Hand-over note after the visit to the regional hospital purchasing group

The group is tendering for a motorised elbow exerciser on a wheeled stand, a continuous passive motion machine. It moves the arm of a seated patient after surgery, so that the joint does not stiffen while the muscles rest. We should plan for 300 a year.

What they need:
- Elbow driven from 0 to 135 degrees, at a mean speed of up to 135 degrees a minute over a full sweep. The therapist sets both ends of the travel.
- 21 N m at the elbow. Resistance of 26 N m must reverse the motion, at any angle.
- The forearm turns as the elbow bends, by up to 90 degrees from neutral, either way. Left and right arms on the same machine.
- Rated load 3 kg at the hand grip. The stand must stay steady with it.
- Adults from 1.40 to 1.90 m. Between the smallest and largest, elbow to grip changes by 90 mm. Working height must adjust by 250 mm, by one carer, without tools.
- The patient can stop it at any moment. If power fails, the arm must not drop.
- Floor space at most 850 x 900 mm, wheels in any position. The feet must pass under a treatment chair with 140 mm clear. At most 25 kg.
- 230 V, 50 W, to IEC 60601-1. It takes the wards' mains leads (IEC 60320 C13) and bonding leads (DIN 42801).
- Up to eight hours' use a day, wiped down between patients. Arm supports come off for washing.

Lowest compliant price wins. Factory cost must stay under 1,600 euros, with no more than 6,000 euros of tooling in the first year.

We make hospital furniture and equipment. The shop saws, welds, bends, cuts, turns, mills, sews and assembles. Regular suppliers cast, forge, mould, extrude, print, plate, coat and build electronics.

**Design reasoning**

**1. What the loads come to**

The rated 3 kg at the longest grip setting, 398 mm from the elbow, needs 29.4 N x 0.398 m = 11.7 N m with the forearm level. The rest of the 21 N m is for the limb, the frame and a stiff joint. About the stand's tilt joint, the head (about 70 N at 0.33 m) and the load (29 N at 0.71 m) make 44 N m. That sizes clamps and column.

**2. Driving the elbow: a screw under the arm**

A gearmotor on the elbow axis would have to give 26 N m at 0.4 rpm. From a 60 rpm, 1 N m motor that takes another 160:1 stage, beside the joint, which twists one hinge and must lock itself. A screw between the two cradle tubes pushes in the middle instead.

- The housing pivots on the forearm and the nut on the upper arm. They stand 61 mm apart at 0 degrees and 296 mm at 135, a stroke of 235 mm.
- With a Tr 14 x 4 screw at 38 % efficiency, 1 N m gives 2π x 0.38 x 1000 / 4 = 600 N. The shortest lever, 35 mm at full flexion, makes that 21 N m.
- 60 rpm x 4 mm is 4 mm/s, so a sweep takes 59 s.
- The lead angle is 6 degrees. The screw holds without power while thread friction stays above about 0.10. Greased bronze can fall below that, so the run relay must short the motor when it drops. Even without friction, 600 N would turn the screw with only 600 x 4 / 2000π = 0.38 N m. At 0.6 A per N m and 12 ohms, the shorted motor yields to that at about 10 rpm, so the arm could sink slowly but not drop.
- Reversal at full flexion takes 26 / 0.0354 = 735 N. The bronze nut's 16 mm of thread, 4 turns, give about 300 mm² of flank, so 2.4 MPa.

Two 608 bearings in an aluminium block take thrust both ways. The block passes it straight to the pivot stubs, so the housing's sheet metal carries none of it.

**3. The same limit at every angle**

The lever runs from 35 to 132 mm, so one current limit would allow almost four times the torque near 22 degrees, where the lever is longest. A Hall sensor on the housing's pivot reads the angle, and the controller scales the current limit to it. The sensor's second die feeds a comparator that drops the run relay at 32 N m without the controller.

The therapist sets two stops on a rod beside the rail, against a scale with 5 degree ticks. One millimetre after the nut's striker meets a stop, a switch opens in the motor's own lead. Cross pins keep the stops within the stroke.

**4. Turning the forearm without a second motor**

A second motor needs its own gearing, sensor and drive channel. The cost aim rules it out. A cord from the upper arm wraps an 80 mm pulley at the wrist, so straightening the elbow turns the grip. As the elbow bends, a flat spiral spring brings it back toward neutral. Winding the cord the other way reverses the turn, which serves the other arm. The cord's anchor slides 91 mm to set the amount.

A friction clutch in the pulley slips at 2.6 N m, which is 2.6 / 0.0365 = 71 N in the cord. The outrigger that guides the cord would bend at an estimated 120 N.

**5. A stand that reaches over the patient**

The mass limit leaves little room for ballast, so leg length gives the stability. The front legs are 529 mm long and the rear ones 208 mm. With the castors swung anywhere, the base covers about 762 x 792 mm. The legs are 50 x 30 x 4 mm tube on 50 mm wheels, and their tops lie at 122 mm.

With the forearm level and drawn out, and the castors trailing inward, the grip stands about 0.26 m past the front wheels. That tips with 8 N m, against an estimated 50 N m from the base.

A 20 mm chromed tube slides in a 50 mm column over 300 mm. In bending it carries 44 N m / 537 mm³ = 82 MPa. Without help a carer would hold 70 N whenever the clamp is loose. A coil spring inside gives 36 N at the top and 94 N at the bottom.

**6. Clamps that cannot creep**

Plain friction faces of 32 mm would need 44 / (0.15 x 0.0135) = 22 kN to hold the tilt, or about 600 MPa in an M8 spindle. Toothed faces hold by shape. Their 36 teeth give 10 degree steps. Each is milled on a turned ball that is one piece with its bar, so no weld lies at the root. With the grip drawn out, the swing joint's roots bear 36 N m / 264 mm³ = 136 MPa, in S355.

**7. Pieces, materials and processes at 300 a year**

The tooling allowance does not stretch to a set of moulds, so every shape comes from stock.

- Base and cradles: sawn tube, welded in jigs; the cradles add turned hinge ends and laser-cut, bent or rolled flats. Hinge and pivot bores are reamed after welding, since heat moves them.
- Yoke and lugs under the cradles: S355 flat. The yoke reaches an estimated 225 MPa at reversal in full flexion, to be tested.
- Hand bow and basket: bent bright rod, chromed after welding. The 8 mm bow slides in the cradle tubes' 8.4 mm bores over 100 mm.
- Pulley, spring case, sheave, collar and column guide: turned acetal.
- Bearing block, cap and motor bell: aluminium, milled or turned. Pilots line up motor, screw and rail.
- Housings: laser-cut and bent sheet.
- Pads: felt on foam, held by hook-and-loop tape, so they peel off for washing.

The balance spring is coiled to order. Bought: castors, gearmotor, coupling, bearings, the other springs, knobs, cleat, transformer, switches and connectors.

**8. Power, leads and the patient's switch**

An isolating transformer and the board sit in an earthed steel box, in a basket beside the column. Only 24 V and 5 V circuits go to the head. The rear panel has the C14 inlet, two fuses and the bonding pin. The hand switch breaks the run relay's holding circuit, so a press stops the motor until the next press. Unplugged, it leaves the motor dead.

One eight-core cable climbs outside the column. More than a metre hangs free for lifting and swinging. The drive and hand-switch plugs have different pole counts and cannot be exchanged.

**9. Assembly and service**

1. Weld and coat the base; fit caps and castors.
2. Build the column and bolt it through the 12 mm slot between the cross tubes.
3. Lower the basket over the column, then set in the closed control box.
4. Drop in the balance spring; fit post, link and tilt clamp.
5. Clamp on the upper-arm cradle and pin the forearm to it.
6. Build the drive on the bench and set its switches. Hang it on two pivot screws and two trunnions.
7. Build the hand piece, set its clutch with a torque gauge and slide it in.
8. Fit pads, straps and cord. Program the sensor; test earth and insulation.

The drive comes off by its plug, the cable tie on its rail, its pivot screws, and the trunnions with their end screws.

**10. Check against the brief**

- 0 to 135 degrees: met. The hinge itself stops at 137.5.
- Mean speed: 138 degrees a minute by calculation, if the motor holds its 60 rpm under load. That leaves only 2 % in hand, so it is to be tested. At constant screw speed the elbow runs at up to 390 near full flexion, where the lever is short.
- 21 N m: reached by calculation at the shortest lever, with nothing in hand. It rests on the screw's 38 % efficiency, so it is to be tested.
- Reversal at 26 N m: missed moving down; otherwise to be tested, together with the yoke and drive lugs at 735 N. Motor current also contains the weight of frame and arm, which the threshold ignores. Moving down, that weight helps the motor, so the limit is missed: the controller must learn it at each angle on a free sweep both ways, take the way that draws more current as upward, and lower the downward threshold by as much.
- Forearm turn, 90 degrees either way: to be tested. The anchor's estimated range is 27 to 264 degrees a sweep. There is no hard stop, only the clutch. The grip must get stops at 90 degrees either way, against which the clutch slips. After a slip the cord hangs slack near full flexion; whether it stays in its grooves is to be checked.
- 3 kg load: the toothed faces and the sliding tube hold by calculation. The column clamp's grip and the rest of the head are to be tested.
- Steadiness: met over the long legs. Missed with the arm drawn out to the side or the back, where an estimated 24 to 29 N m tips, about as much as the base holds. The splint belongs over the long legs. The rear castors must stand as wide apart as the front ones and 90 mm further back. Then 70 x (0.33 - 0.24) + 29 x (0.71 - 0.24) = 20 N m tips to the back, and less to the side, against an estimated 35 N m from 15 kg of base; to be tested, also on a slope.
- Grip adjustment: met, 100 mm. Fit from 1.40 to 1.90 m, on left and right arms: to be tested.
- Height: met, 300 mm against 250. One carer loosens a hand knob and holds at most 70 - 36 = 34 N. At the top the tube is guided over only 55 mm, so sag needs a test.
- Patient stop: met by the hand switch. There is no separate emergency stop.
- No drop without power: not assured by the screw alone; to be tested with the motor shorted and a greased, run-in screw, also at a limit stop, where the open switch breaks the short for about a millimetre.
- Floor space: met, 762 x 792 mm, or 762 x 882 with the rear castors moved. Under the chair: met, 122 mm.
- Mass: met by estimate, 21 kg, or 22 with the longer rear legs.
- 230 V, 50 W and both ward leads: met. IEC 60601-1: to be tested.
- Eight hours a day: nut wear and the life of the gearmotor's brushes to be tested.
- Wiping: painted, plated and stainless surfaces suit it, but the rail's slots are open and need cleaning by hand. They also let fingers in beside the moving nut, so each needs a pair of stiff rubber lips that the trunnion parts as it passes; whether they keep fingers out is to be tested. Pads come off: met.
- Cost: not costed. The single motor, the cord and mould-free parts serve it. Parts and labour must be priced against the 1,600 euros, and the welding jigs against the 6,000 of tooling, before release.

Open points, not yet in the model that follows. Each holds up its release:
- rear legs: castors wider apart and further back
- grip: end stops
- controller: weight in the threshold
- run relay: contact that shorts the motor
- rail: lips along the slots

design.py (build123d, millimetres) builds the pieces and their assembly, and ends with product, the parts list, where each made piece names the folder of its shop programs. Its other words: bodies: what moves as one, the first standing still; joins: how the copies of a body hold; joints: a tree, each at 0 in the pose drawn; stops: copies that meet at the end of a range; loops: pins that close a linkage; couples: gears, screws, belts and cables; followers: pushed along until they touch; springs: their two ends; cables: drawn only; order: each copy with the way it comes from, and how far; show: about six seconds of the product at work; bends: pressed aside as the other moves; carries: the load of its use; yearly: how many are made in a year; spec: the ratings, loads, sizes and flows of such a product; drives: what moves each axis; tools: tool points with their payload. Part 1 of 4:

FILE: design.py
"""Elbow continuous passive motion machine on a wheeled stand."""
from math import asin, atan2, cos, degrees, hypot, pi, radians, sin, sqrt, tan

from build123d import *


EDGE = 0.5  # lead-in chamfer
PRESS, RUN = 0.04, 0.08  # on a shaft's diameter; a pressed bush closes by 0.03
DOWEL_PRESS, SMALL_PRESS = -0.03, -0.02  # on the hole of a bought m6 dowel, and of one of 2 mm
PITCH, FINE = {2: 0.4, 3: 0.5, 4: 0.7, 5: 0.8, 6: 1, 8: 1.25, 10: 1.5}, 0.75
FINE_RELIEF = 1.3  # the groove behind a fine thread
CLEAR = {2: 2.4, 3: 3.4, 4: 4.5, 5: 5.5, 6: 6.6, 8: 9, 10: 11}
CLINCH = {3: (4.2, 6.3, 1.5), 4: (5.4, 7.9, 2)}  # hole, body, height
STANDOFF_D, STANDOFF_L = 4.2, 8

# Base
LEG_W, LEG_H, LEG_WALL, LEG_R = 30, 50, 4, 5
LEG_Z, KNEE_X = 97, 124
LONG_LEG, SHORT_LEG, LONG_SPLAY, SHORT_SPLAY = 529, 208, 21, 24
MITRE = (LONG_SPLAY + SHORT_SPLAY) / 2
CROSS_W, CROSS_H, CROSS_WALL, CROSS_R, CROSS_GAP = 30, 15, 2, 2.5, 12
VENT_D, VENT_X = 4, 115
CASTER_IN, CASTER_H, CASTER_TRAIL, WHEEL_D, WHEEL_W = 24, 70, 21, 50, 18
CASTER_YAWS = (-38, -22, 18, 62)
INSERT_D, INSERT_L, INSERT_FLANGE_D = 16, 18, 22
DECK = LEG_Z + CROSS_H / 2

# Column
OUTER_D, OUTER_WALL, OUTER_TOP = 50, 3, 449
FOOT_FLANGE, FOOT_L, FOOT_FLOOR = 3, 58, 10
MOUTH_D, MOUTH_L, SPIGOT_PLAY = 44.4, 56, 0.1  # the tube's ends are bored past its scatter and its seam, and masked
SPIGOT_D = MOUTH_D - SPIGOT_PLAY
LINER_D, LINER_WALL, LINER_SEAT = 32, 1.5, 32.2
FOOT_SCREW_Z, FOOT_SCREW_YAW = 154, -58
COLLAR_H, COLLAR_SPIGOT, COLLAR_SCREW_Z = 21, 55, 438
COLLAR_TOP = OUTER_TOP + COLLAR_H
COTTER_D, COTTER_Y, COTTER_Z, COTTER_GAP, COTTER_END, SLEEVE_END, COTTER_STUD = 14, 14, 459.5, 6, 12, -37, 6
INNER_D, INNER_WALL = 20, 2.5  # precision tube, like the outer column and the side tubes
LIFT_DOWN, LIFT_UP, GUIDE_H, GUIDE_PIN = 255, 45, 14, (4, 6)
COLUMN_FLOOR = DECK + FOOT_FLOOR
INNER_FOOT = COLUMN_FLOOR + LIFT_DOWN
LINER_TOP = INNER_FOOT + GUIDE_H + LIFT_UP
STUD_Z, STUD_THREAD = (74, 460), 45
BALANCE_WIRE, BALANCE_D, BALANCE_COILS, BALANCE_FREE = 1.6, 14, 180, 840
TILT_Z, POST_NECK, POST_BOLT, POST_L = 805, 23, 69, 81

# Serrated clamps
ROSETTE_D, ROSETTE_RECESS_D, TEETH, CREST, RUN_OUT = 32, 22, 36, 0.45, 16.3
ROSETTE_T, TEETH_SET, STEP_R, STEP_FILLET, TILT_BLEND, SWING_BLEND = 10, 2, 19.5, 2, 6, 40
ROSETTE_BORE, RECESS_DEPTH, TOOTH_SLOPE = 8.2, 1, pi / TEETH / 2
LINK_L, LINK_D = 85, 18
SPINDLE_D, SPINDLE_L, SPINDLE_STUD, TOMMY_AT = 14, 38, 2 * ROSETTE_T + 4, 30
TOMMY_D, TOMMY_L, OLIVE_D, OLIVE_L, OLIVE_THREAD = 5, 65, 15, 21, 8

SWIVEL, TILT, FLEXION, FULL_FLEXION, GRIP_TURN, BOX_YAW = 2, 12, 76, 135, 12, -24
ELBOW_AT, UPPER_RISE = (-44, -227, 68), 86  # from the swing clamp, on the neck's axis

# Cradles: x across, y toward the shoulder, z toward the arm; the origin is on the elbow axis
SIDE, TUBE_D, TUBE_WALL = 77, 14, 2.8
TUBE_BORE = TUBE_D - 2 * TUBE_WALL
UPPER_L, FORE_L = 188, 267
FORK_L, FORK_SLOT, TONGUE_L, TONGUE_FLAT, TONGUE_T, PLUG_L, PIN_D = 26, 18, 23, 17, 5, 10, 5
FORK_GAP, HINGE_BUSH_D, HINGE_BUSH_L = TONGUE_T + 0.6, 7, 4
BAND_W, BAND_T, UPPER_DEPTH, FORE_DEPTH = 40, 2, 48, 42
UPPER_BANDS, FORE_BANDS = (50, 167), (-61, -172)  # past full flexion the rail rises just behind the first forearm band
TAPE_W, TAPE_T, TAPE_HALF = 50, 1, 48  # hook-and-loop tape on each band, over that many degrees to each side
FOAM_T, FLEECE_T, PAD_CORNER, PAD_EDGE_Z, PIPING_D = 4, 3, 16, 9, 7
UPPER_PAD, FORE_PAD = (-16, 191), (-263, -33)
BOSS_D, BOSS_TOP, UPPER_KNOB_Y, FORE_KNOB_Y = 10, 14, 172, -246
LOOP_WIRE, LOOP_L, LOOP_OUT, UPPER_LOOP_Y, FORE_LOOP_Y = 2.5, 31, 7, 136, -168
WEBBING_W, WEBBING_T = 25, 1.4
YOKE_AT, YOKE_LEAN, YOKE_R = (9, -77), 29, 10
# At the reversing torque the yoke bears 225 MPa and the drive lugs 210 at full flexion (735 N on the nut), and under 160 up to 120 degrees.
YOKE_W, YOKE_T = 22, 6
ARM_W, NECK_D = 16, 18
LUG_W, LUG_T, NUT_LUG_X, DRIVE_LUG_X, CRANK_Z = 20, 4, 25, 51, -88
NUT_PIVOT, DRIVE_PIVOT = (-67, -114), (-128, -115)
BUSH_D, END_PLAY = 14, 0.5
PLATE_T, PLATE_Y, PLATE_Z = 1.5, (-8, 181), (-63, -15)
PLATE_X, RIVET_HOLE, RIVET_Z, RIVET_YS = SIDE + YOKE_T / 2, 3.2, -37, (28, 171)
DIAL_R, DIAL_X, DIAL_SCREW_ZS, POINTER_X, POINTER_L = 62, 84.5, (-20, -43), 88.5, 34

# Cord anchor
ANCHOR_X, ANCHOR_WEB, ANCHOR_T, ANCHOR_W, ANCHOR_Y = 106, 91, 3, 16, (-17, 116)
ANCHOR_BOSS_YS, THUMB_D, THUMB_T, THUMB_HUB = (27, 87), 22, 4, 4
BLOCK_W, BLOCK_H, BLOCK_Z, BLOCK_Y, BLOCK_TRAVEL, BLOCK_ENDS = 20, 16, (-43, 12), 50, 28, (4, 95)
CLEAT_SCREW_ZS, CLEAT_H, CORD_D, CORD_UP = (-14, -37), 16, 5, 9

# Hand piece
BOW_D, BOW_Y, BOW_R, BOW_LEG = 8, -431, 14, 290
BOW_IN, BOW_OUT = 25, 75
HUB_D, HUB_L, HUB_BORE, HUB_BUSH_L, HUB_FLANGE = 16, 22, 12, 8, 1.5
HUB_Z = (HUB_D + BOW_D) / 2
AXLE_D, AXLE_COLLAR, AXLE_THREAD, DRIVE_PIN, PIN_SLOT, PIN_WAY = 10, 7, 16, (3, 16), (3.05, 5), (18, 4)
GRIP_D, GRIP_L, GRIP_Y = 25, 102, -323
STIRRUP_W, STIRRUP_T, STIRRUP_BASE, STIRRUP_KNEE = 15, 3, 78, 60
STIRRUP_Y = BOW_Y + HUB_L / 2 + HUB_FLANGE + 0.2 + AXLE_COLLAR
CASE_Y = BOW_Y - HUB_L / 2 - HUB_FLANGE - 0.2
CASE_D, CASE_T, CASE_GAP, STOP_PIN_D, STOP_PIN_X = 64, 9, 0.3, 6, -16
PULLEY_Y = CASE_Y - CASE_T - CASE_GAP
PULLEY_D, PULLEY_T, GROOVE_D, GROOVE_AT, GROOVE_W, KNOT_R = 80, 26, 68, 16, 11, 33
ROOM_D, SKIRT_D, SKIRT_BORE, ARBOR_D, ARBOR_L, ARBOR_SEAT, SLIT_W, SLIT_DEPTH = 57, 56, 51, 22, 17, 8, 1.5, 3.5
COIL_W, COIL_T, COIL_TURNS, COIL_PITCH, COIL_WIND, GRIP_SWEEP = 15, 0.9, 8, 1.15, 180, 180
CLUTCH_BORE, LINING_T, CLUTCH_WEB, WASHER = 12, 1, 4.5, (16, 8.4, 1.6)
DISC, DISC_FREE, DISC_H = (16, 8.2, 0.9), 1.25, 1.08  # DIN 2093 A 16, free and as set
ROOM_DEPTH = ARBOR_L + LINING_T
OUTRIGGER_D, OUTRIGGER = 6, ((34, BOW_Y - 7), (101, -523), (136, -510))
EYE_D, EYE_HOLE, EYE_T = 14, 7, 3
SHEAVE_D, SHEAVE_T, SHEAVE_ROOT, SHEAVE_YAW, HANGER_REACH, HANGER_T, RING_R, RING_WIRE = 50, 10, 38, -46, 33, 2.5, 9.5, 2.4

# Screw drive: y along the screw, the origin on the housing's pivot
CASE_X, COVER_T, COVER_R = 49, 1, 1.5
HOUSING_Y, HOUSING_TOP, HOUSING_BOTTOM = (-165, 19), (47, 56), (29, 39)
COVER_SCREW_YS, COVER_SCREW_Z = (-153, -30), 8
REAR_Y, REAR_T, FRONT_Y, FRONT_T, SOCKET_Z = 16, 2, -164, 2, -10
RAIL_W, RAIL_WALL, RAIL_R, RAIL_END, RAIL_SLOT, FLANGE_T, FLANGE_BOLT_Z = 30, 2, 3, 317, 13, 4, 27
RAIL_MOUTH_D, RAIL_MOUTH_L = 26.6, 6.5  # bored past the tube's scatter and its seam, and masked
PLATE_SCREWS = ((33, -11), (-33, 11))
SCREW_D, LEAD, SCREW_ROOT, THREAD_Y, JOURNAL_D = 14, 4, 9.5, (24, 309), 8
NUT_BORE, NUT_ROOT, NUT_RELIEF, NUT_THREAD_L, GROOVE_TIP, THREAD_TURN = 10, 14.5, 15, 16, 1.4, 20  # Tr 14 x 4, profile to ISO 2901
NUT_W, NUT_ENDS, NUT_D, GREASE_D, GREASE_AT = 24.8, (-18.5, 36), 32, 5, 17  # 0.6 a side in the raw rail, whose seam lies in a slotted side
TRUNNION_D, TRUNNION_THREAD, TRUNNION_STUB, TRUNNION_TAP, TRUNNION_FLATS, FLATS_AT = 12, 8, 5, 12, 10, (3.5, 9.5)
BEARING_D, BEARING_W = 22, 7  # 608-2Z
BLOCK_X, BLOCK_CORNERS, BLOCK_BACK, BLOCK_BORE, PILOT_D, PILOT_Y, SCREW_SEAT = 43.5, (16, 18, 34), -8, 18, RAIL_MOUTH_D - SPIGOT_PLAY, 22, 9
PIVOT_FLANGE, PIVOT_HEX, PIVOT_SCREW_L, PIVOT_HOLE = (14, 1.5), (10, 4), 10, 6.1
PIVOT_D, PIVOT_BUSH_D, PIVOT_BUSH_L, PIVOT_NECK, PIVOT_COLLAR, PIVOT_TAP = 8, 10, 12, 10, (18, 1.4), 7.5
CLOCK_PIN, CLOCK_AT, CLOCK_SLOT = (2, 5), 6.5, 2.05
SENSOR_X, SENSOR_W, SENSOR_EAR, SENSOR_SCREW, MAGNET, MAGNET_SLOT = (24.5, 31), 14, 3, 12, (6, 3, 2), 3.06
CAP_D, CAP_T, BELL_D, BELL_BORE, BELL_L, BELL_FLOOR, BELL_FLANGE, BELL_PCD, KEY_HOLE = 42, 4, 44, 38, 45, 3, (62, 48, 7), 54, 8
MOTOR_D, MOTOR_PCD, MOTOR_BOSS, SHAFT_D, SHAFT_FLAT = 37, 31, 12, 6, 2.5
BLOCK_FACE, MOTOR_Y = REAR_Y - REAR_T, BLOCK_BACK - BELL_L
COUPLING_Y, COUPLING_L, SCREW_TAIL, TAIL_FLAT, SET_SCREW_YS = -47, 25, -33, 9, (-28, -41)
ROD_D, ROD_X, ROD_Z, ROD_OUT, ROD_PLAY, ROD_TRIP = 6, -38, -9, 7, 3.5, 1
ROD_BUSH_D, ROD_BUSH_L, ROD_TAIL_D, ROD_TAIL, CLIP_GROOVE = 8, 4, 4, -114, (3.2, 0.7)
END_PIN, FLAG_SCREW_L, DOG, DIMPLE = (2, 10), 6, (2, 1.75), (2.05, 2.2)
STRIKER_L, STRIKER_T, STRIKER_EYE, EAR_R = 20, 10, 7, 6.5
STOP_D, STOP_L, STOP_RIM, STOP_WAIST, STOP_SCREW_L, STOP_HEAD = 14, 10, 2.5, 11, 6, 8
FLAG_T, FLAG_BOSS, CENTRING_L, SWITCH_X, SWITCH_Z, BRACKET_T, SWITCH_T = 6, 8, 46, -26.5, 6, 2, 6.5
FLAG_Y = BLOCK_BACK - CENTRING_L - FLAG_T / 2
BRACKET_SCREWS, SWITCH_HOLES = ((-14, 44), (32, 44)), 9.5
SWITCH_SLOT, NUT_PLATE = (5.4, CLEAR[2]), (SWITCH_HOLES + 6, 6, 2)  # each switch is set in its slots, 1.5 each way
COMMON_TAG, OPEN_TAG, CLOSED_TAG = 8, 0, -8  # a subminiature switch's tags: common under the hinge, normally open, normally closed
HANK_Y, HANK_Z = 292, 29.5  # the spare cable, tied on the rail
LEVER_AT, LEVER_L, LEVER_W, LEVER_T, LEVER_FREE, LEVER_SET = (8, -8), 24, 4, 0.4, 14, 10  # from a switch's screws; degrees off flat, free and on the flag
LEVER_REACH = LEVER_L * sin(radians(LEVER_SET)) + LEVER_T / 2 - LEVER_AT[1]
SWITCH_YS = tuple(FLAG_Y + side * (FLAG_T / 2 + LEVER_REACH) for side in (1, -1))

# Control box and basket: the origin is on the column's axis
BOX_X, BOX_Y, BOX_Z, BOX_T, BOX_LIP = (34, 217), (-51, 235), (302, 423), 1.5, 18
BOX_MID, BOX_HALF = sum(BOX_X) / 2, (BOX_X[1] - BOX_X[0]) / 2
BOX_BROW = BOX_Y[1] - (BOX_Z[1] - BOX_Z[0] - BOX_LIP)
FLOOR_Z, BACK_Y, PANEL_SET = BOX_Z[0] + 3, BOX_Y[0] + 2, 2
BOX_SCREW_YS, BOX_SCREW_Z, PANEL_SCREW_Y, PANEL_SCREW_X = (22, 167), 314, 217, 50
CHEEK_SPAN, CHEEK_Y, BROW_FLANGE = (5.5, 137), 157, 12  # the front panel's flanges
HANDLE_D, HANDLE_L, HANDLE_OUT, HANDLE_X, HANDLE_AT = 8, 110, 30, 75, 76
ROCKER_AT, LAMP_AT, DIAL_AT, SPEED_SWEEP = (40, 39), (40, 101), (-38, 102), 270
SOCKET_XS, SOCKET_H, SOCKET_D, EQUAL_AT, FUSE_X, FUSE_ZS, INLET_AT = (64, 102), 347, 16, (128, 342), 147, (341, 319), (186, 338)
DRIVE_POLES, SWITCH_POLES, CONTACT_D, CONTACT_PCD = 8, 4, 1.2, 7.5  # neither plug enters the other's socket
TRANSFORMER_AT, EARTH_AT, PANEL_EARTH_AT, COVER_EARTH_AT = (170, 72), (196, 4), (HANDLE_X, HANDLE_AT), (BOX_X[0], 50, 395)
EARTH_TAGS, TAG_Z, TAG_T = (3, 1, 1), 3.7, 0.8  # a ring terminal for each wire, on the studs of chassis, panel and cover
BOARD_AT, BOARD_SIZE, BOARD_T, BOARD_HOLES = (84, 92), (76, 130), 1.6, (33, 60)
BOARD_PLUGS = {"J1": (20, 56), "J2": (13, -58), "J3": (-16, -58), "J4": (-17, 56), "J5": (0, 56)}
WIRE_D, WIRE_R, RIM_R, RIM_Z, RIM_Y, SLING_YS = 5, 8, 6.5, 322, (-66, 240), (-20, 85, 186)
HANGER_HALF = (INNER_D + WIRE_D) / 2 + 0.2
HANGER_X = sqrt(((OUTER_D + WIRE_D) / 2) ** 2 - HANGER_HALF**2)
RIM_X = (HANGER_X + WIRE_D, 2 * BOX_MID - HANGER_X - WIRE_D)
PEG_Y, PEG_L = (OUTER_D + WIRE_D) / 2 + 0.1, 44

X, Y, Z = Vector(1, 0, 0), Vector(0, 1, 0), Vector(0, 0, 1)
UP = (Align.CENTER, Align.CENTER, Align.MIN)
DOWN = (Align.CENTER, Align.CENTER, Align.MAX)
CUT, KEEP = Mode.SUBTRACT, Mode.INTERSECT


def turned(point, angle):
    a = radians(angle)
    return point[0] * cos(a) - point[1] * sin(a), point[0] * sin(a) + point[1] * cos(a)


def nut_reach(flexion):
    """From the housing's pivot to the nut's, in the forearm's y and z."""
    y, z = turned(NUT_PIVOT, flexion)
    return y - DRIVE_PIVOT[0], z - DRIVE_PIVOT[1]


NUT_Y, NUT_NEAR, NUT_FAR = (hypot(*nut_reach(f)) for f in (FLEXION, 0, FULL_FLEXION))


def facing(at, way, x=None):
    """A place whose z points along way."""
    way = Vector(way)
    return Plane(at, x_dir=x or (Y if abs(way.normalized().X) > 0.9 else X - way.normalized() * way.normalized().X), z_dir=way).location


# ---------------------------------------------------------------- sketches and features


def outline(points, plane=Plane.XY):
    """A closed sketch; a third number rounds that corner."""
    with BuildSketch(plane) as sketch:
        with BuildLine():
            Polyline([p[:2] for p in points], close=True)
        make_face()
        for p in points:
            if len(p) > 2:
                fillet(sketch.vertices().sort_by_distance((p[0], p[1], 0))[0], p[2])
    return sketch.sketch


def lathed(points):
    """The half section (radius, z) of a round piece; a third number chamfers that corner, or rounds it if negative."""
    with BuildSketch(Plane.XZ) as sketch:
        with BuildLine():
            Polyline([p[:2] for p in points], close=True)
        make_face()
        for p in points:
            if len(p) > 2:
                (chamfer if p[2] > 0 else fillet)(sketch.vertices().sort_by_distance((p[0], p[1], 0))[0], abs(p[2]))
    return sketch.sketch


def route(points, radius):
    """Straights through the points, joined by bends of that radius (one, or one for each corner)."""
    points, edges = [Vector(p) for p in points], []
    radii, here = radius if isinstance(radius, list) else [radius] * len(points), points[0]
    for before, corner, after, r in zip(points, points[1:], points[2:], radii):
        a, b = (before - corner).normalized(), (after - corner).normalized()
        half = radians(a.get_angle(b)) / 2
        start, end = corner + a * (r / tan(half)), corner + b * (r / tan(half))
        if (start - here).length > 1e-4:
            edges.append(Edge.make_line(here, start))
        edges.append(Edge.make_three_point_arc(start, corner + (a + b).normalized() * (r / sin(half) - r), end))
        here = end
    return Wire(edges + [Edge.make_line(here, points[-1])])


def folded(points, thickness, radius, plane=Plane.XY):
    """The section of a bent strip, from its middle line and its inside radius."""
    middle = route(points, radius + thickness / 2)
    with BuildSketch(plane) as sketch:
        with BuildLine():
            ends = []
            for side in (1, -1):
                for edge in middle.order_edges():
                    along = [edge.position_at(t) + edge.tangent_at(t).cross(Z) * (side * thickness / 2) for t in (0, 0.5, 1)]
                    Line(along[0], along[2]) if edge.geom_type == GeomType.LINE else ThreePointArc(*along)
                ends.append([middle.position_at(t) + middle.tangent_at(t).cross(Z) * (side * thickness / 2) for t in (0, 1)])
            for a, b in zip(*ends):
                Line(a, b)
        make_face()
    return sketch.sketch


def bent_wire(path, d):
    with BuildPart() as wire:
        with BuildSketch(Plane(path.position_at(0), z_dir=path.tangent_at(0))):
            Circle(d / 2)
        sweep(path=path)
    return wire.part


def hole(at, way, d, depth, point=False):
    """Drills the piece that is being built, from at along way."""
    with Locations(facing(at, way)):
        Cylinder(d / 2, depth, align=UP, mode=CUT)
        if point:
            with Locations((0, 0, depth)):
                Cone(d / 2, 0, 0.3 * d, align=UP, mode=CUT)


def lead_in(at, way, d):
    """Chamfers the mouth of a hole."""
    with Locations(facing(at, way)):
        Cone(d / 2 + EDGE, 0, d / 2 + EDGE, align=UP, mode=CUT)


def tapped(at, way, d, depth):
    """A blind thread, with its core hole below."""
    hole(at, way, d, depth)
    hole(at, way, d - PITCH[d], depth + 2 * PITCH[d], point=True)


def ring(outer, inner, length, edge=0):
    corner = (edge,) if edge else ()
    with BuildPart() as part:
        revolve(lathed([(inner / 2, 0), (outer / 2, 0, *corner), (outer / 2, length, *corner), (inner / 2, length)]), Axis.Z)
    return part.part


def flanged_bush(outer, bore, length, flange_d, flange, chamfers):
    """The flange stands below z = 0; chamfers: of the bore, at the flange and at the other end."""
    mouths = [(edge,) if edge else () for edge in chamfers]
    with BuildPart() as bush:
        revolve(lathed([(bore / 2, -flange, *mouths[0]), (flange_d / 2, -flange), (flange_d / 2, 0), ((outer + PRESS) / 2, 0), ((outer + PRESS) / 2, length, 0.3), (bore / 2, length, *mouths[1])]), Axis.Z)
    return bush.part


# ---------------------------------------------------------------- standard parts


def screw(kind, d, length):
    head_d, head_h = {
        "cap": ({3: 5.5, 4: 7, 6: 10}.get(d), d),
        "button": (1.9 * d, 0.55 * d),
        "flange": ({6: 13.6}.get(d), 0.55 * d),
        "pan": ({2: 4, 3: 5.6, 4: 8}.get(d), {2: 1.6, 3: 2.4, 4: 3.1}.get(d)),
        "hex": ({5: 8}.get(d), {5: 3.5}.get(d)),
        "sunk": (2.24 * d, 0),
        "set": (d, 0),
    }[kind]
    r, tip = head_d / 2, min(0.12 * d, 0.6)
    head = {
        "cap": [(d / 2, 0), (r, 0), (r, head_h, 0.1 * d)],
        "button": [(d / 2, 0), (r, 0), (r, 0.15 * head_h), (0.8 * r, 0.65 * head_h), (0.42 * r, head_h)],
        "flange": [(d / 2, 0), (r, 0), (r, 0.35 * head_h), (0.75 * r, 0.35 * head_h), (0.6 * r, 0.75 * head_h), (0.35 * r, head_h)],
        "pan": [(d / 2, 0), (r, 0), (r, head_h, -0.55 * head_h)],
        "sunk": [(d / 2, -0.62 * d), (r, 0)],
    }.get(kind, [(d / 2, 0)])
    with BuildPart() as part:
        revolve(lathed([(0, -length), (d / 2, -length, tip), *head, (0, 0 if kind == "hex" else head_h)]), Axis.Z)
        if kind == "hex":
            with BuildSketch():
                RegularPolygon(r, 6, major_radius=False)
            extrude(amount=head_h)
        else:
            with BuildSketch(Plane.XY.offset(head_h)):
                if kind == "pan":
                    Rectangle(d, 0.22 * d)
                    Rectangle(0.22 * d, d)
                else:
                    RegularPolygon({"cap": 0.4, "set": 0.25}.get(kind, 0.3) * d, 6, major_radius=False)
            extrude(amount=-0.45 * d, mode=CUT)
    return part.part


def nut(d, locking=False):
    flats, height, crown = {3: (5.5, 2.4, 4), 4: (7, 3.2, 5), 5: (8, 4.7, 6.2), 8: (13, 6.8, 9.2), 10: (16, 8.4, 11)}[d]
    with BuildPart() as part:
        with BuildSketch():
            RegularPolygon(flats / 2, 6, major_radius=False)
        extrude(amount=height)
        if locking:
            with Locations((0, 0, height)):
                Cone(0.47 * flats, 0.4 * flats, crown - height, align=UP)
        hole((0, 0, 0), Z, d, crown)
    return part.part


def dog_screw(d, length):
    """ISO 4028."""
    with BuildPart() as part:
        add(screw("set", d, length - DOG[1]))
        with Locations((0, 0, -length)):
            Cylinder(DOG[0] / 2, DOG[1], align=UP)
    return part.part


def disc_spring():
    """As set; its rim stands on z = 0."""
    (outer, inner, thickness), rise = DISC, DISC_H - DISC[2]
    with BuildPart() as part:
        revolve(lathed([(outer / 2, 0), (outer / 2, thickness), (inner / 2, DISC_H), (inner / 2, rise)]), Axis.Z)
    return part.part


def clinch_nut(d):
    shank, body, height = CLINCH[d]
    with BuildPart() as part:
        revolve(lathed([(d / 2, -0.9), (shank / 2, -0.9), (shank / 2, 0), (body / 2, 0), (body / 2, height), (d / 2, height)]), Axis.Z)
    return part.part


def rivet(grip):
    with BuildPart() as part:
        revolve(lathed([(0, -grip - 1.8), (2.6, -grip - 1.8, -1.7), (2.6, -grip), (1.5, -grip), (1.5, 0), (2.6, 0), (2.6, 1.8, -1.7), (0, 1.8)]), Axis.Z)
    return part.part


def rod(d, length, edge=0.3):
    with BuildPart() as part:
        revolve(lathed([(0, 0), (d / 2, 0, edge), (d / 2, length, edge), (0, length)]), Axis.Z)
    return part.part


def e_clip():
    """DIN 6799, for a 3.2 groove; open toward -x."""
    with BuildPart() as part:
        with BuildSketch():
            Circle(3.5)
            Circle(CLIP_GROOVE[0] / 2, mode=CUT)
            with Locations((-3, 0)):
                Rectangle(6, 2.7, mode=CUT)
        extrude(amount=0.6)
    return part.part


def plain_bearing(bore, outer, length):
    """A bought sleeve, as pressed in."""
    return ring(outer + PRESS / 2, bore + 0.06, length, 0.3)


# ---------------------------------------------------------------- base


def leg(length, mitre):
    """Along z from the knee; y is up."""
    with BuildPart() as part:
        with BuildSketch(Plane.XY.offset(-LEG_W)):
            RectangleRounded(LEG_W, LEG_H, LEG_R)
            RectangleRounded(LEG_W - 2 * LEG_WALL, LEG_H - 2 * LEG_WALL, LEG_R - LEG_WALL, mode=CUT)
        extrude(amount=length + LEG_W)
        split(bisect_by=Plane((0, 0, 0), z_dir=(-tan(radians(mitre)), 0, 1)))
        hole((0, -LEG_H / 2, length - CASTER_IN), Y, INSERT_D, LEG_WALL)
    return part.part


def make_long_leg_right():
    return leg(LONG_LEG, MITRE)


def make_long_leg_left():
    return leg(LONG_LEG, -MITRE)


def make_short_leg_right():
    return leg(SHORT_LEG, -MITRE)


def make_short_leg_left():
    return leg(SHORT_LEG, MITRE)


def cross_half(splay):
    return KNEE_X - LEG_W / 2 / cos(radians(splay)) + (CROSS_GAP + CROSS_W) / 2 * tan(radians(splay))


def cross_tube(splay):
    """Along z; +x is the outer, longer side, with the vents for welding."""
    with BuildPart() as part:
        with BuildSketch():
            RectangleRounded(CROSS_W, CROSS_H, CROSS_R)
            RectangleRounded(CROSS_W - 2 * CROSS_WALL, CROSS_H - 2 * CROSS_WALL, CROSS_R - CROSS_WALL, mode=CUT)
        extrude(amount=KNEE_X + CROSS_W, both=True)
        for end in (1, -1):
            split(bisect_by=Plane((0, 0, end * cross_half(splay)), z_dir=(tan(radians(splay)), 0, -end)))
            hole((CROSS_W / 2, 0, end * VENT_X), -X, VENT_D, CROSS_WALL)
    return part.part


def make_front_cross_tube():
    return cross_tube(LONG_SPLAY)


def make_rear_cross_tube():
    return cross_tube(SHORT_SPLAY)


def make_caster_insert():
    flange = LEG_Z - LEG_H / 2 - CASTER_H
    with BuildPart() as part:
        revolve(lathed([(5, -flange, EDGE), (INSERT_FLANGE_D / 2, -flange), (INSERT_FLANGE_D / 2, 0), (INSERT_D / 2 - 0.05, 0), (INSERT_D / 2 - 0.05, INSERT_L, EDGE), (5, INSERT_L)]), Axis.Z)
    return part.part


def make_end_cap():
    """Its ribs are moulded 0.5 over the tube's bore, and are drawn as squeezed into it."""
    bore = (LEG_W - 2 * LEG_WALL, LEG_H - 2 * LEG_WALL)
    with BuildPart() as part:
        with BuildSketch():
            RectangleRounded(LEG_W, LEG_H, LEG_R)
        extrude(amount=5)
        fillet(part.edges().group_by(Axis.Z)[-1], 2)
        with BuildSketch():
            Rectangle(bore[0] - 3, bore[1] - 3)
        extrude(amount=-13)
        with BuildSketch(*[Plane.XY.offset(-z) for z in (3, 7, 11)]):
            RectangleRounded(*bore, 1.5)
        extrude(amount=-1)
        Box(bore[0] - 7, bore[1] - 7, 13, align=DOWN, mode=CUT)
    return part.part


def make_caster_stem():
    with BuildPart() as part:
        revolve(lathed([(0, 54), (9, 54), (9, 56), (5, 56), (5, 62.2), (16, 62.2), (16, CASTER_H, -4), (5, CASTER_H), (5, CASTER_H + 15, 0.6), (0, CASTER_H + 15)]), Axis.Z)
    return part.part


def make_caster_fork():
    cheek = [(-12, 58), (CASTER_TRAIL - 1, 12, 6), (CASTER_TRAIL + 9, 24), (CASTER_TRAIL + 13, 44, 6), (52, 46, 3), (52, 56, 3), (30, 60), (-12, 60)]
    with BuildPart() as part:
        revolve(lathed([(5.05, 56.1), (15, 56.1), (15, 54), (18, 54), (18, 62, -3), (5.05, 62)]), Axis.Z)
        for side in (1, -1):
            extrude(outline(cheek, Plane.XZ.offset(side * (WHEEL_W / 2 + 2))), amount=1, both=True)
        with Locations((23, 0, 59)):
            Box(16, WHEEL_W + 4, 2)
        for x, z, d in ((CASTER_TRAIL, WHEEL_D / 2, 6), (46, 51, 4)):
            with Locations(Pos(x, 0, z) * Rot(X=90)):
                Cylinder(d / 2, WHEEL_W + 6)
                with Locations((0, 0, WHEEL_W / 2 + 3.5), (0, 0, -WHEEL_W / 2 - 3.5)):
                    Cylinder(d / 2 + 1.5, 1.6)
    return part.part


def make_caster_wheel():
    r, w = WHEEL_D / 2, WHEEL_W / 2
    side = [(3.05, w + 0.8), (7, w + 0.8), (8, w - 4), (r - 9, w - 4), (r - 8, w), (r, w, -4)]
    with BuildPart() as part:
        revolve(lathed(side + [(p[0], -p[1], *p[2:]) for p in side[::-1]]), Axis.Z)
    return part.part


def make_caster_pedal():
    with BuildPart() as part:
        extrude(outline([(31.5, 60.2), (31.5, 63, 1), (60, 63), (75, 61, 1), (75, 57.5, 1), (58, 55, 8), (50, 45, 1), (42, 47, 1), (42, 58)], Plane.XZ), amount=WHEEL_W / 2 + 0.9, both=True)
        extrude(outline([(33, 60.3), (33, 63), (60, 63), (75, 61), (75, 57.5), (53, 57.5)], Plane.XZ), amount=WHEEL_W / 2 + 3, both=True)
        hole((46, -WHEEL_W, 51), Y, 4, 2 * WHEEL_W)
    return part.part


# ---------------------------------------------------------------- column


def make_outer_column():
    """On z = 0, the collar's screw toward -x."""
    foot = DECK + FOOT_FLANGE
    with BuildPart() as part:
        with BuildSketch():
            Circle(OUTER_D / 2)
            Circle(OUTER_D / 2 - OUTER_WALL, mode=CUT)
        extrude(amount=OUTER_TOP - foot)
        for z, way in ((0, Z), (OUTER_TOP - foot, -Z)):
            hole((0, 0, z), way, MOUTH_D, MOUTH_L)
            lead_in((0, 0, z), way, MOUTH_D)
        for z, yaw, d in ((COLLAR_SCREW_Z, 180, 4), (FOOT_SCREW_Z, FOOT_SCREW_YAW - BOX_YAW, 5), (FOOT_SCREW_Z, FOOT_SCREW_YAW - BOX_YAW + 180, 5)):
            way = Vector(*turned((1, 0), yaw))
            hole(way * (OUTER_D / 2) + Z * (z - foot), -way, CLEAR[d], 2 * OUTER_WALL)
    return part.part


def make_column_foot():
    spigot = SPIGOT_D / 2
    with BuildPart() as part:
        revolve(lathed([(5, 0, EDGE), (OUTER_D / 2 + 1, 0, EDGE), (OUTER_D / 2 + 1, FOOT_FLANGE), (spigot, FOOT_FLANGE), (spigot, FOOT_L, 1), (LINER_SEAT / 2, FOOT_L, 1), (LINER_SEAT / 2, FOOT_FLOOR), (5, FOOT_FLOOR)]), Axis.Z)
        for side in (1, -1):
            hole((side * spigot, 0, FOOT_SCREW_Z - DECK), -X * side, 5, 8)
    return part.part


def make_column_liner():
    """The track of the lower guide, from the foot's well into the collar"""
    return ring(LINER_D, LINER_D - 2 * LINER_WALL, LINER_TOP - COLUMN_FLOOR - 0.5)


def make_column_stud():
    """Its M10 end bolts the column to the base, and the rest keeps the balance spring straight"""
    return rod(10, STUD_Z[1] - STUD_Z[0], 0.8)


BALANCE_L = TILT_Z - POST_L - COLUMN_FLOOR


def make_balance_spring():
    """0.19 N/mm: 36 N at the top of the lift and 94 N at the bottom, under a head of 70 N"""
    return ring(BALANCE_D, BALANCE_D - 2 * BALANCE_WIRE, BALANCE_L)


def make_clamp_washer():
    with BuildPart() as part:
        with BuildSketch():
            Circle(22)
            Circle(CLEAR[10] / 2, mode=CUT)
        extrude(amount=4)
    return part.part


def make_collar():
    """z = 0 lies on the outer column; the spigot's skirt holds the liner."""
    spigot, bore, roof = SPIGOT_D / 2, INNER_D / 2 + 0.1, LINER_TOP - OUTER_TOP
    with BuildPart() as part:
        revolve(lathed([(bore, roof), (LINER_SEAT / 2, roof), (LINER_SEAT / 2, -COLLAR_SPIGOT, 1), (spigot, -COLLAR_SPIGOT, 1), (spigot, 0), (OUTER_D / 2, 0), (OUTER_D / 2, COLLAR_H, -4), (bore, COLLAR_H, EDGE)]), Axis.Z)
        hole((-OUTER_D / 2, COTTER_Y, COTTER_Z - OUTER_TOP), X, COTTER_D, OUTER_D / 2 + COTTER_END + EDGE)
        with BuildSketch(Plane.YZ.offset(-COTTER_END)):
            with Locations((COTTER_Y + COTTER_D / 4, COTTER_Z - OUTER_TOP)):
                SlotCenterToCenter(COTTER_D / 2, COTTER_D)
        extrude(amount=-OUTER_D / 2, mode=CUT)
        hole((COTTER_END + EDGE, COTTER_Y, COTTER_Z - OUTER_TOP), X, CLEAR[COTTER_STUD], OUTER_D / 2)
        hole((-spigot, 0, COLLAR_SCREW_Z - OUTER_TOP), X, 4, spigot - bore + 1)
    return part.part


def cotter(start, end, bore):
    """One half of the split cotter, along z; its hollow bites 3 mm deep, and bears on the inner column as a 30 degree wedge."""
    with BuildPart() as part:
        revolve(lathed([(bore / 2, start), (COTTER_D / 2 - 0.1, start, EDGE), (COTTER_D / 2 - 0.1, end, EDGE), (bore / 2, end)]), Axis.Z)
        hole((-COTTER_Y, -COTTER_D, 0), Y, INNER_D + 0.06, 2 * COTTER_D)
    return part.part


def make_cotter_sleeve():
    return cotter(SLEEVE_END, -COTTER_GAP / 2, COTTER_STUD + 0.2)


def make_cotter_nut():
    return cotter(COTTER_GAP / 2, COTTER_END, COTTER_STUD)


def lobed_knob(d, section, lobes, scallop, bite, stud, reach):
    with BuildPart() as part:
        revolve(lathed([(0, -reach), (stud / 2, -reach, 0.6), (stud / 2, 0), *section]), Axis.Z)
        with PolarLocations(d / 2 + scallop - bite, lobes):
            Cylinder(scallop, d, align=UP, mode=CUT)
        fillet([e for e in part.edges() if e.geom_type == GeomType.LINE and abs(hypot(e.center().X, e.center().Y) - d / 2) < 0.01 and abs(e.center().Y) > 0.01], 0.07 * d)
    return part.part


def make_hand_knob():
    return lobed_knob(50, [(10, 0), (10, 8), (25, 14), (25, 22), (20, 25.5), (10, 27), (0, 27)], 6, 9, 3.5, COTTER_STUD, 21 - SLEEVE_END)


def make_star_knob():
    return lobed_knob(33, [(7, 0), (7, 8), (16.5, 10), (16.5, 15), (12, 17), (0, 17.5)], 7, 5.5, 3.2, 6, BOSS_TOP + 1 - BOW_D / 2)


def make_inner_column():
    top = TILT_Z - POST_NECK - INNER_FOOT
    with BuildPart() as part:
        with BuildSketch():
            Circle(INNER_D / 2)
            Circle(INNER_D / 2 - INNER_WALL, mode=CUT)
        extrude(amount=top)
        hole((-INNER_D / 2, 0, TILT_Z - POST_BOLT - INNER_FOOT), X, 5.1, INNER_D)
        hole((-INNER_D / 2, 0, GUIDE_H / 2), X, GUIDE_PIN[0] + DOWEL_PRESS, INNER_D)
    return part.part


def make_column_stop():
    """The lower guide: it runs greased in the liner, and lands in the foot and under the collar"""
    with BuildPart() as part:
        add(ring(LINER_D - 2 * LINER_WALL - 0.2, INNER_D + 0.1, GUIDE_H, 1))
        hole((-LINER_D / 2, 0, GUIDE_H / 2), X, GUIDE_PIN[0], LINER_D)
    return part.part


# ---------------------------------------------------------------- serrated clamps


def ball_end(d, blend, at, way):
    """Part of a half section: from the axis round a ball at z = at, and by a hollow blend into a bar of that diameter, which leaves along way."""
    r = ROSETTE_D / 2
    reach = sqrt((r + blend) ** 2 - (d / 2 + blend) ** 2)
    meet = Vector(d / 2 + blend, way * reach).normalized() * r + Y * at
    bar = (d / 2, at + way * reach)
    return [Edge.make_three_point_arc((0, at - way * r), (r, at), meet), Edge.make_tangent_arc(bar, -Y * way, meet)], bar


def ball_ended(arcs, *runs):
    """The half section of a bar, from the arcs of its balls and the straight runs between them."""
    with BuildSketch(Plane.XZ) as sketch:
        with BuildLine():
            add(arcs)
            for run in runs:
                Polyline(run)
        make_face()
    return sketch.sketch


def tooth_gap():
    """A vee along x, whose root runs to the centre of z = 0 and ends in the cutter's cone."""
    root, side = Plane((0, 0, 0), x_dir=Y, z_dir=(1, 0, -TOOTH_SLOPE)), 1.3
    with BuildPart() as part:
        extrude(outline([(0, 0), (side, side), (-side, side)], root.offset(RUN_OUT)), amount=RUN_OUT - ROSETTE_RECESS_D / 2 + 1, dir=-root.z_dir)
        revolve(outline([(0, 0), (-side, side), (0, side)], root.offset(RUN_OUT)), Axis(root.offset(RUN_OUT).origin, root.y_dir), 180)
    return part.part


def rosette(centre, way, along, bore, turn):
    """Cuts a ball of the piece that is being built to a rosette, whose teeth face along way; the first gap lies turned so far from the bar."""
    teeth, gap = facing(Vector(centre) + way * TEETH_SET, way, along), tooth_gap()
    with BuildPart(mode=Mode.PRIVATE) as flat:
        revolve(lathed([(0, 0), (STEP_R, 0, -STEP_FILLET), (STEP_R, ROSETTE_D / 2), (0, ROSETTE_D / 2)]), Axis.Z)
    add([teeth * Pos(0, 0, CREST) * flat.part, teeth * Pos(0, 0, -ROSETTE_T) * Rot(X=180) * flat.part], mode=CUT)
    hole(teeth.position - way * RECESS_DEPTH, way, ROSETTE_RECESS_D, 2 * RECESS_DEPTH)
    hole(teeth.position, -way, bore, ROSETTE_T)
    lead_in(teeth.position - way * ROSETTE_T, way, bore)
    add([teeth * Rot(Z=turn + k * 360 / TEETH) * gap for k in range(TEETH)], mode=CUT)


POST_HEAD, NECK_HEAD = ((0, 0, 0), -X, -Z, ROSETTE_BORE, 180 / TEETH + TILT % (360 / TEETH)), ((0, 0, 0), Y, Z, ROSETTE_BORE, 180 / TEETH)
LINK_HEADS = (((0, 0, 0), X, Z, 8, 0), ((0, 0, LINK_L), -Y, -Z, 8, 0))
STEM = INNER_D / 2 - INNER_WALL - 0.1


def post_blank():
    arcs, bar = ball_end(INNER_D, TILT_BLEND, 0, -1)
    return ball_ended(arcs, [bar, (INNER_D / 2, -POST_NECK), (STEM, -POST_NECK), (STEM, 1 - POST_L), (STEM - 1, -POST_L), (0, -POST_L), (0, ROSETTE_D / 2)])


def make_post():
    """The tilt axis is x."""
    with BuildPart() as part:
        revolve(post_blank(), Axis.Z)
        rosette(*POST_HEAD)
        hole((-STEM, 0, -POST_BOLT), X, 5.1, 2 * STEM)
    return part.part


def link_blank():
    (tilt, low), (swing, high) = ball_end(LINK_D, TILT_BLEND, 0, 1), ball_end(LINK_D, SWING_BLEND, LINK_L, -1)
    return ball_ended(tilt + swing, [low, high], [(0, -ROSETTE_D / 2), (0, LINK_L + ROSETTE_D / 2)])


def make_link():
    """From the tilt axis (x) along z to the swing axis (y)."""
    with BuildPart() as part:
        revolve(link_blank(), Axis.Z)
        for head in LINK_HEADS:
            rosette(*head)
    return part.part


ARM_SLOPE = 90 + YOKE_LEAN - UPPER_RISE
ARM_ROOT = tuple(a + b for a, b in zip(ELBOW_AT[1:], turned(YOKE_AT, UPPER_RISE)))
ARM_L = ARM_ROOT[1] / sin(radians(ARM_SLOPE))
NECK_L = -ARM_ROOT[0] - ARM_L * cos(radians(ARM_SLOPE))


def neck_blank():
    arcs, bar = ball_end(NECK_D, SWING_BLEND, 0, 1)
    return ball_ended(arcs, [bar, (NECK_D / 2, NECK_L), (0, NECK_L), (0, -ROSETTE_D / 2)])


def make_neck():
    """From the swing axis (y) along z to the bracket arm."""
    with BuildPart() as part:
        revolve(neck_blank(), Axis.Z)
        rosette(*NECK_HEAD)
    return part.part

SPINDLE_PROFILE = [(0, -SPINDLE_STUD), (4, -SPINDLE_STUD, -3), (4, 0), (SPINDLE_D / 2, 0, EDGE), (SPINDLE_D / 2, SPINDLE_L, 1), (0, SPINDLE_L)]


def make_clamp_spindle():
    with BuildPart() as part:
        revolve(lathed(SPINDLE_PROFILE), Axis.Z)
        hole((-SPINDLE_D / 2, 0, TOMMY_AT), X, TOMMY_D + 0.2, SPINDLE_D)
    return part.part


def make_tommy_bar():
    with BuildPart() as part:
        revolve(lathed([(0, -5), (3.5, -5), (3.5, 0), (TOMMY_D / 2, 0), (TOMMY_D / 2, TOMMY_L, 0.3), (0, TOMMY_L)]), Axis.Z)
    return part.part


def make_olive():
    with BuildPart() as part:
        with BuildSketch(Plane.XZ):
            with BuildLine():
                Polyline((0, OLIVE_L), (0, 0), (4, 0))
                flank = ThreePointArc((4, 0), (OLIVE_D / 2, 12), (6.6, 16.5))
                TangentArc(flank @ 1, (2, OLIVE_L), tangent=flank % 1)
                Line((2, OLIVE_L), (0, OLIVE_L))
            make_face()
        revolve(axis=Axis.Z)
        tapped((0, 0, 0), Z, 5, OLIVE_THREAD + 2)
    return part.part


# ---------------------------------------------------------------- cradle frames


def side_tube(length, knob):
    with BuildPart() as part:
        with BuildSketch():
            Circle(TUBE_D / 2)
            Circle(TUBE_BORE / 2, mode=CUT)
        extrude(amount=length)
        hole((TUBE_D / 2, 0, knob), -X, CLEAR[6], TUBE_D / 2)
    return part.part


def make_upper_tube():
    return side_tube(UPPER_L - FORK_L, UPPER_KNOB_Y - FORK_L)


def make_forearm_tube():
    return side_tube(FORE_L - TONGUE_L, -FORE_KNOB_Y - TONGUE_L)


def knuckle(length):
    """The half section of a ball-ended plug for a side tube; the elbow axis is y."""
    spigot = TUBE_BORE / 2 - 0.1
    return lathed([(0, -TUBE_D / 2), (TUBE_D / 2, -TUBE_D / 2, -6), (TUBE_D / 2, length), (spigot, length), (spigot, length + PLUG_L, EDGE), (0, length + PLUG_L)])


def make_hinge_fork():
    with BuildPart() as part:
        revolve(knuckle(FORK_L), Axis.Z)
        with Locations((0, 0, FORK_SLOT)):
            Box(2 * TUBE_D, FORK_GAP, 2 * FORK_SLOT, align=DOWN, mode=CUT)
        hole((0, -TUBE_D, 0), Y, HINGE_BUSH_D, 2 * TUBE_D)
    return part.part


def make_hinge_tongue():
    with BuildPart() as part:
        revolve(knuckle(TONGUE_L), Axis.Z)
        with Locations((0, (TONGUE_T + TUBE_D) / 2, TONGUE_FLAT), (0, -(TONGUE_T + TUBE_D) / 2, TONGUE_FLAT)):
            Box(2 * TUBE_D, TUBE_D, 2 * TONGUE_FLAT, align=DOWN, mode=CUT)
        hole((0, -TUBE_D, 0), Y, PIN_D + DOWEL_PRESS, 2 * TUBE_D)
    return part.part


def make_pointer_pin():
    with BuildPart() as part:
        add(rod(PIN_D, POINTER_X + 3.5 - SIDE + TUBE_D / 2))
        hole((-PIN_D, 0, POINTER_X - SIDE + TUBE_D / 2), X, 2.03, 2 * PIN_D)
    return part.part


def make_pointer():
    return rod(2, POINTER_L + 4)


def trough(depth):
    """Outer radius, height of the centre and half angle of a band that lies between the side tubes."""
    r = TUBE_D / 2
    radius = (SIDE**2 + depth**2 - r**2) / (2 * (depth + r))
    return radius, radius - depth, degrees(asin(SIDE / (radius + r))) + 2


def rolled(radius, thickness, half_angle, length):
    """Part of a tube about y, hanging below its axis."""
    a = radians(half_angle)
    with BuildPart() as part:
        with BuildSketch(Plane((0, 0, 0), x_dir=(sin(a), 0, -cos(a)), z_dir=(cos(a), 0, sin(a)))):
            with Locations((radius - thickness / 2, 0)):
                Rectangle(thickness, length)
        revolve(axis=Axis.Y, revolution_arc=2 * half_angle)
    return part.part


def make_upper_band():
    return rolled(trough(UPPER_DEPTH)[0], BAND_T, trough(UPPER_DEPTH)[2], BAND_W)


def make_forearm_band():
    return rolled(trough(FORE_DEPTH)[0], BAND_T, trough(FORE_DEPTH)[2], BAND_W)


def tape(depth):
    return rolled(trough(depth)[0] - BAND_T, TAPE_T, TAPE_HALF, TAPE_W)


def pad_shape(depth, span):
    """Outer radius, half angle and length of a pad."""
    radius, centre, _ = trough(depth)
    radius -= BAND_T + TAPE_T
    return radius, 90 - degrees(asin((centre - PAD_EDGE_Z) / radius)), span[1] - span[0]


def pad_layer(depth, span, below, thickness):
    radius, half_angle, length = pad_shape(depth, span)
    with BuildPart() as part:
        add(rolled(radius - below, thickness, half_angle, length))
        fillet([e for e in part.edges() if abs(e.length - thickness) < 1e-4], PAD_CORNER)
    return part.part


def piping(depth, span):
    """The binding sewn round a pad's edge."""
    radius, half_angle, length = pad_shape(depth, span)
    radius, out = radius - FOAM_T, PIPING_D / 2 - 1
    x, y = radius * radians(half_angle) + out, length / 2 + out
    flat = route([(0.2, y), (x, y), (x, -y), (-x, -y), (-x, y), (-0.2, y)], PAD_CORNER + out)
    sections = []
    for k in range(101):
        at, way = flat.position_at(k / 100), flat.tangent_at(k / 100)
        outward, across = Vector(sin(at.X / radius), 0, -cos(at.X / radius)), Vector(cos(at.X / radius), 0, sin(at.X / radius))
        sections.append(Wire.make_circle(PIPING_D / 2, Plane(outward * radius + Y * at.Y, x_dir=outward, z_dir=across * way.X + Y * way.Y)))
    return Solid.make_loft(sections)


def make_upper_foam():
    return pad_layer(UPPER_DEPTH, UPPER_PAD, 0, FOAM_T)


def make_upper_fleece():
    return pad_layer(UPPER_DEPTH, UPPER_PAD, FOAM_T, FLEECE_T)


def make_forearm_foam():
    return pad_layer(FORE_DEPTH, FORE_PAD, 0, FOAM_T)


def make_forearm_fleece():
    return pad_layer(FORE_DEPTH, FORE_PAD, FOAM_T, FLEECE_T)


def boss_blank(thread):
    return lathed([(thread / 2, 4.5), (BOSS_D / 2, 4.5), (BOSS_D / 2, BOSS_TOP, EDGE), (thread / 2, BOSS_TOP)])


def boss(thread):
    """Stands on a side tube that lies along x."""
    with BuildPart() as part:
        revolve(boss_blank(thread), Axis.Z)
        hole((-BOSS_D, 0, 0), X, TUBE_D, 2 * BOSS_D)
    return part.part


def make_knob_boss():
    return boss(6)


def make_anchor_boss():
    return boss(4)


LOOP_PATH = route([(-LOOP_L / 2, 0, 0), (-LOOP_L / 2, 0, LOOP_OUT), (LOOP_L / 2, 0, LOOP_OUT), (LOOP_L / 2, 0, 0)], 3.5)


def make_strap_loop():
    return bent_wire(LOOP_PATH, LOOP_WIRE)


def yoke_y(z):
    return YOKE_AT[0] + (z - YOKE_AT[1]) * tan(radians(YOKE_LEAN))


def make_yoke():
    """In the upper cradle's place; its arms end under the side tubes."""
    plane = Plane((0, *YOKE_AT), x_dir=X, z_dir=(0, -cos(radians(YOKE_LEAN)), sin(radians(YOKE_LEAN))))
    with BuildPart() as part:
        extrude(folded([(-SIDE, 100), (-SIDE, YOKE_T / 2), (SIDE, YOKE_T / 2), (SIDE, 100)], YOKE_T, YOKE_R, plane), amount=YOKE_W / 2, both=True)
        split(bisect_by=Plane((0, 0, -TUBE_D / 2), z_dir=-Z))
        hole((PLATE_X, RIVET_YS[0], RIVET_Z), -X, RIVET_HOLE, YOKE_T)
        for z in DIAL_SCREW_ZS:
            hole((-PLATE_X, yoke_y(z), z), X, 3, YOKE_T)
    return part.part


def make_bracket_arm():
    with BuildPart() as part:
        with BuildSketch():
            RectangleRounded(ARM_W, ARM_W, 1)
        extrude(amount=ARM_L + ARM_W)
        split(bisect_by=Plane((0, 0, ARM_L), z_dir=(0, tan(radians(ARM_SLOPE)), -1)))
    return part.part


def make_nut_lug():
    """Flat; x and y are the cradle's y and z."""
    root = [tuple(a + b for a, b in zip(YOKE_AT, turned((side * YOKE_W / 2, 0), -YOKE_LEAN))) for side in (1, -1)]
    lean = degrees(atan2(NUT_PIVOT[1] - YOKE_AT[1], NUT_PIVOT[0] - YOKE_AT[0]))
    eye = [tuple(a + b for a, b in zip(NUT_PIVOT, turned((LUG_W / 2, 0), lean + turn))) for turn in (90, 0, -90)]
    with BuildPart() as part:
        with BuildSketch():
            with BuildLine():
                Polyline(eye[2], root[1], root[0], eye[0])
                ThreePointArc(*eye)
            make_face()
            with Locations(NUT_PIVOT):
                Circle(BUSH_D / 2, mode=CUT)
        extrude(amount=LUG_T)
    return part.part


def make_drive_lug():
    """In the forearm's x and z, cranked in from the side tube to the housing."""
    knee = Vector(DRIVE_LUG_X + LUG_T / 2, CRANK_Z)
    root = Vector(SIDE, 0) + (knee - Vector(SIDE, 0)).normalized() * (TUBE_D / 2)
    with BuildPart() as part:
        extrude(folded([root, knee, (knee.X, DRIVE_PIVOT[1] - LUG_W / 2)], LUG_T, LUG_T, Plane.XZ), amount=LUG_W / 2, both=True)
        fillet(part.edges().filter_by(Axis.X).group_by(Axis.Z)[0], LUG_W / 2 - 0.5)
        hole((DRIVE_LUG_X, 0, DRIVE_PIVOT[1]), X, PIVOT_HOLE, LUG_T)
        hole((DRIVE_LUG_X, 0, DRIVE_PIVOT[1] + CLOCK_AT), X, CLOCK_PIN[0] + SMALL_PRESS, LUG_T)
    return part.part


def make_plate_bracket():
    """From the side tube round to the back of the upper band; it carries the top of the side plate."""
    x, z = PLATE_X - BAND_T / 2, -UPPER_DEPTH - BAND_T / 2
    with BuildPart() as part:
        extrude(folded([(x, -sqrt((TUBE_D / 2) ** 2 - (PLATE_X - BAND_T - SIDE) ** 2)), (x, z), (-4, z)], BAND_T, 2, Plane.XZ), amount=BAND_W / 2, both=True)
        hole((PLATE_X, RIVET_YS[1] - UPPER_BANDS[1], RIVET_Z), -X, RIVET_HOLE, BAND_T)
    return part.part


def make_side_plate():
    with BuildPart() as part:
        with BuildSketch():
            with Locations((sum(PLATE_Y) / 2, sum(PLATE_Z) / 2)):
                RectangleRounded(PLATE_Y[1] - PLATE_Y[0], PLATE_Z[1] - PLATE_Z[0], 4)
            with Locations([(y, RIVET_Z) for y in RIVET_YS]):
                Circle(RIVET_HOLE / 2, mode=CUT)
        extrude(amount=PLATE_T)
    return part.part


DIAL_TICKS = [[turned((r, 0), 180 + a) for r in (24 if a % 15 == 0 else 30, 38)] for a in range(0, FULL_FLEXION + 1, 5)]


def make_protractor():
    """Seen from outside: x is the cradle's -y, y its z."""
    rim = [turned((DIAL_R, 0), 180 + a) for a in (-4, FULL_FLEXION / 2, FULL_FLEXION + 4)]
    with BuildPart() as part:
        with BuildSketch() as sketch:
            with BuildLine():
                ThreePointArc(*rim)
                Polyline(rim[2], (8, 1), (3, 7), rim[0])
            make_face()
            fillet(sketch.vertices(), 3)
            Circle(PIN_D / 2 + 0.5, mode=CUT)
            with Locations([(-yoke_y(z), z) for z in DIAL_SCREW_ZS]):
                Circle(CLEAR[3] / 2, mode=CUT)
        extrude(amount=PLATE_T)
        with BuildSketch(Plane.XY.offset(PLATE_T)):
            for tick in DIAL_TICKS:
                SlotArc(Edge.make_line(*tick), 0.3)
        extrude(amount=-0.3, mode=CUT)
    return part.part


def make_dial_spacer():
    return ring(8, CLEAR[3], DIAL_X - PLATE_X, 0.3)


def make_pivot_bush():
    with BuildPart() as part:
        revolve(lathed([(TRUNNION_D / 2, 0), ((BUSH_D + PRESS) / 2, 0, 0.3), ((BUSH_D + PRESS) / 2, LUG_T, 0.3), (TRUNNION_D / 2, LUG_T, 0.3)]), Axis.Z)
    return part.part


# ---------------------------------------------------------------- straps


def webbing(stations):
    """A buckled strap, all round through (point, direction of its width)."""
    path, count = Edge.make_spline([p for p, _ in stations], periodic=True), 240
    marks, wides = [0, *[path.param_at_point(p) for p, _ in stations[1:]], 1], [Vector(w).normalized() for _, w in stations + stations[:1]]
    sections = []
    for t in (k / count for k in range(count)):
        i = sum(m <= t for m in marks)
        f = (t - marks[i - 1]) / (marks[i] - marks[i - 1])
        wide, way = wides[i - 1] * (1 - f) + wides[i] * f, path.tangent_at(t)
        sections.append(Plane(path.position_at(t), x_dir=wide - way * wide.dot(way), z_dir=way))
    corners = [Edge.make_spline([s.from_local_coords((a * WEBBING_W / 2, b * WEBBING_T / 2)) for s in sections], periodic=True, parameters=list(range(count + 1))) for a, b in ((1, 1), (-1, 1), (-1, -1), (1, -1))]
    return Solid(Shell([Face.make_surface_from_curves(a, b) for a, b in zip(corners, corners[1:] + corners[:1])]))


LOOP_X = SIDE + (TUBE_D + WEBBING_T) / 2
BUCKLES = [facing((-5, 8, 9), (-0.25, 0.95, 0.15)) * Rot(Z=220), facing((95, -281, 17), (0.8, -0.6, 0), (-0.6, -0.8, 0))]


def threaded(buckle, *points):
    """Stations of a strap in a buckle's x and z."""
    return [((buckle * Pos(x, 0, z)).position, buckle.y_axis.direction) for x, z in points]


def make_upper_strap():
    y = UPPER_LOOP_Y
    return webbing([*threaded(BUCKLES[0], (0, -3.7), (6.2, -1.4), (8, 7)), ((-24, 38, 11), (1, 0.3, 0.35)), ((-42, 72, 14), (1, 0.4, 0.1)), ((-66, y - 15, 22), (0.7, 1, 0)), ((-81, y - 3, 13), (0.1, 1, 0)), ((-LOOP_X, y, 0), Y),
                    ((-79, y - 2, -14), Y), ((-52, y - 9, -38), Y), ((0, y - 16, -52), Y), ((44, y - 10, -38), Y), ((67, y - 4, -16), Y), ((80, y - 3, -9.5), Y), ((LOOP_X, y, 0), Y), ((80, y - 1, 12), Y),
                    ((66, y - 4, 22.5), (0, 1, 0.1)), ((46, y - 30, 17), (-0.2, 0.3, 1)), ((30, 50, 8), (-0.1, 0.1, 1)), *threaded(BUCKLES[0], (-9, 8), (-6.2, -1.4))])
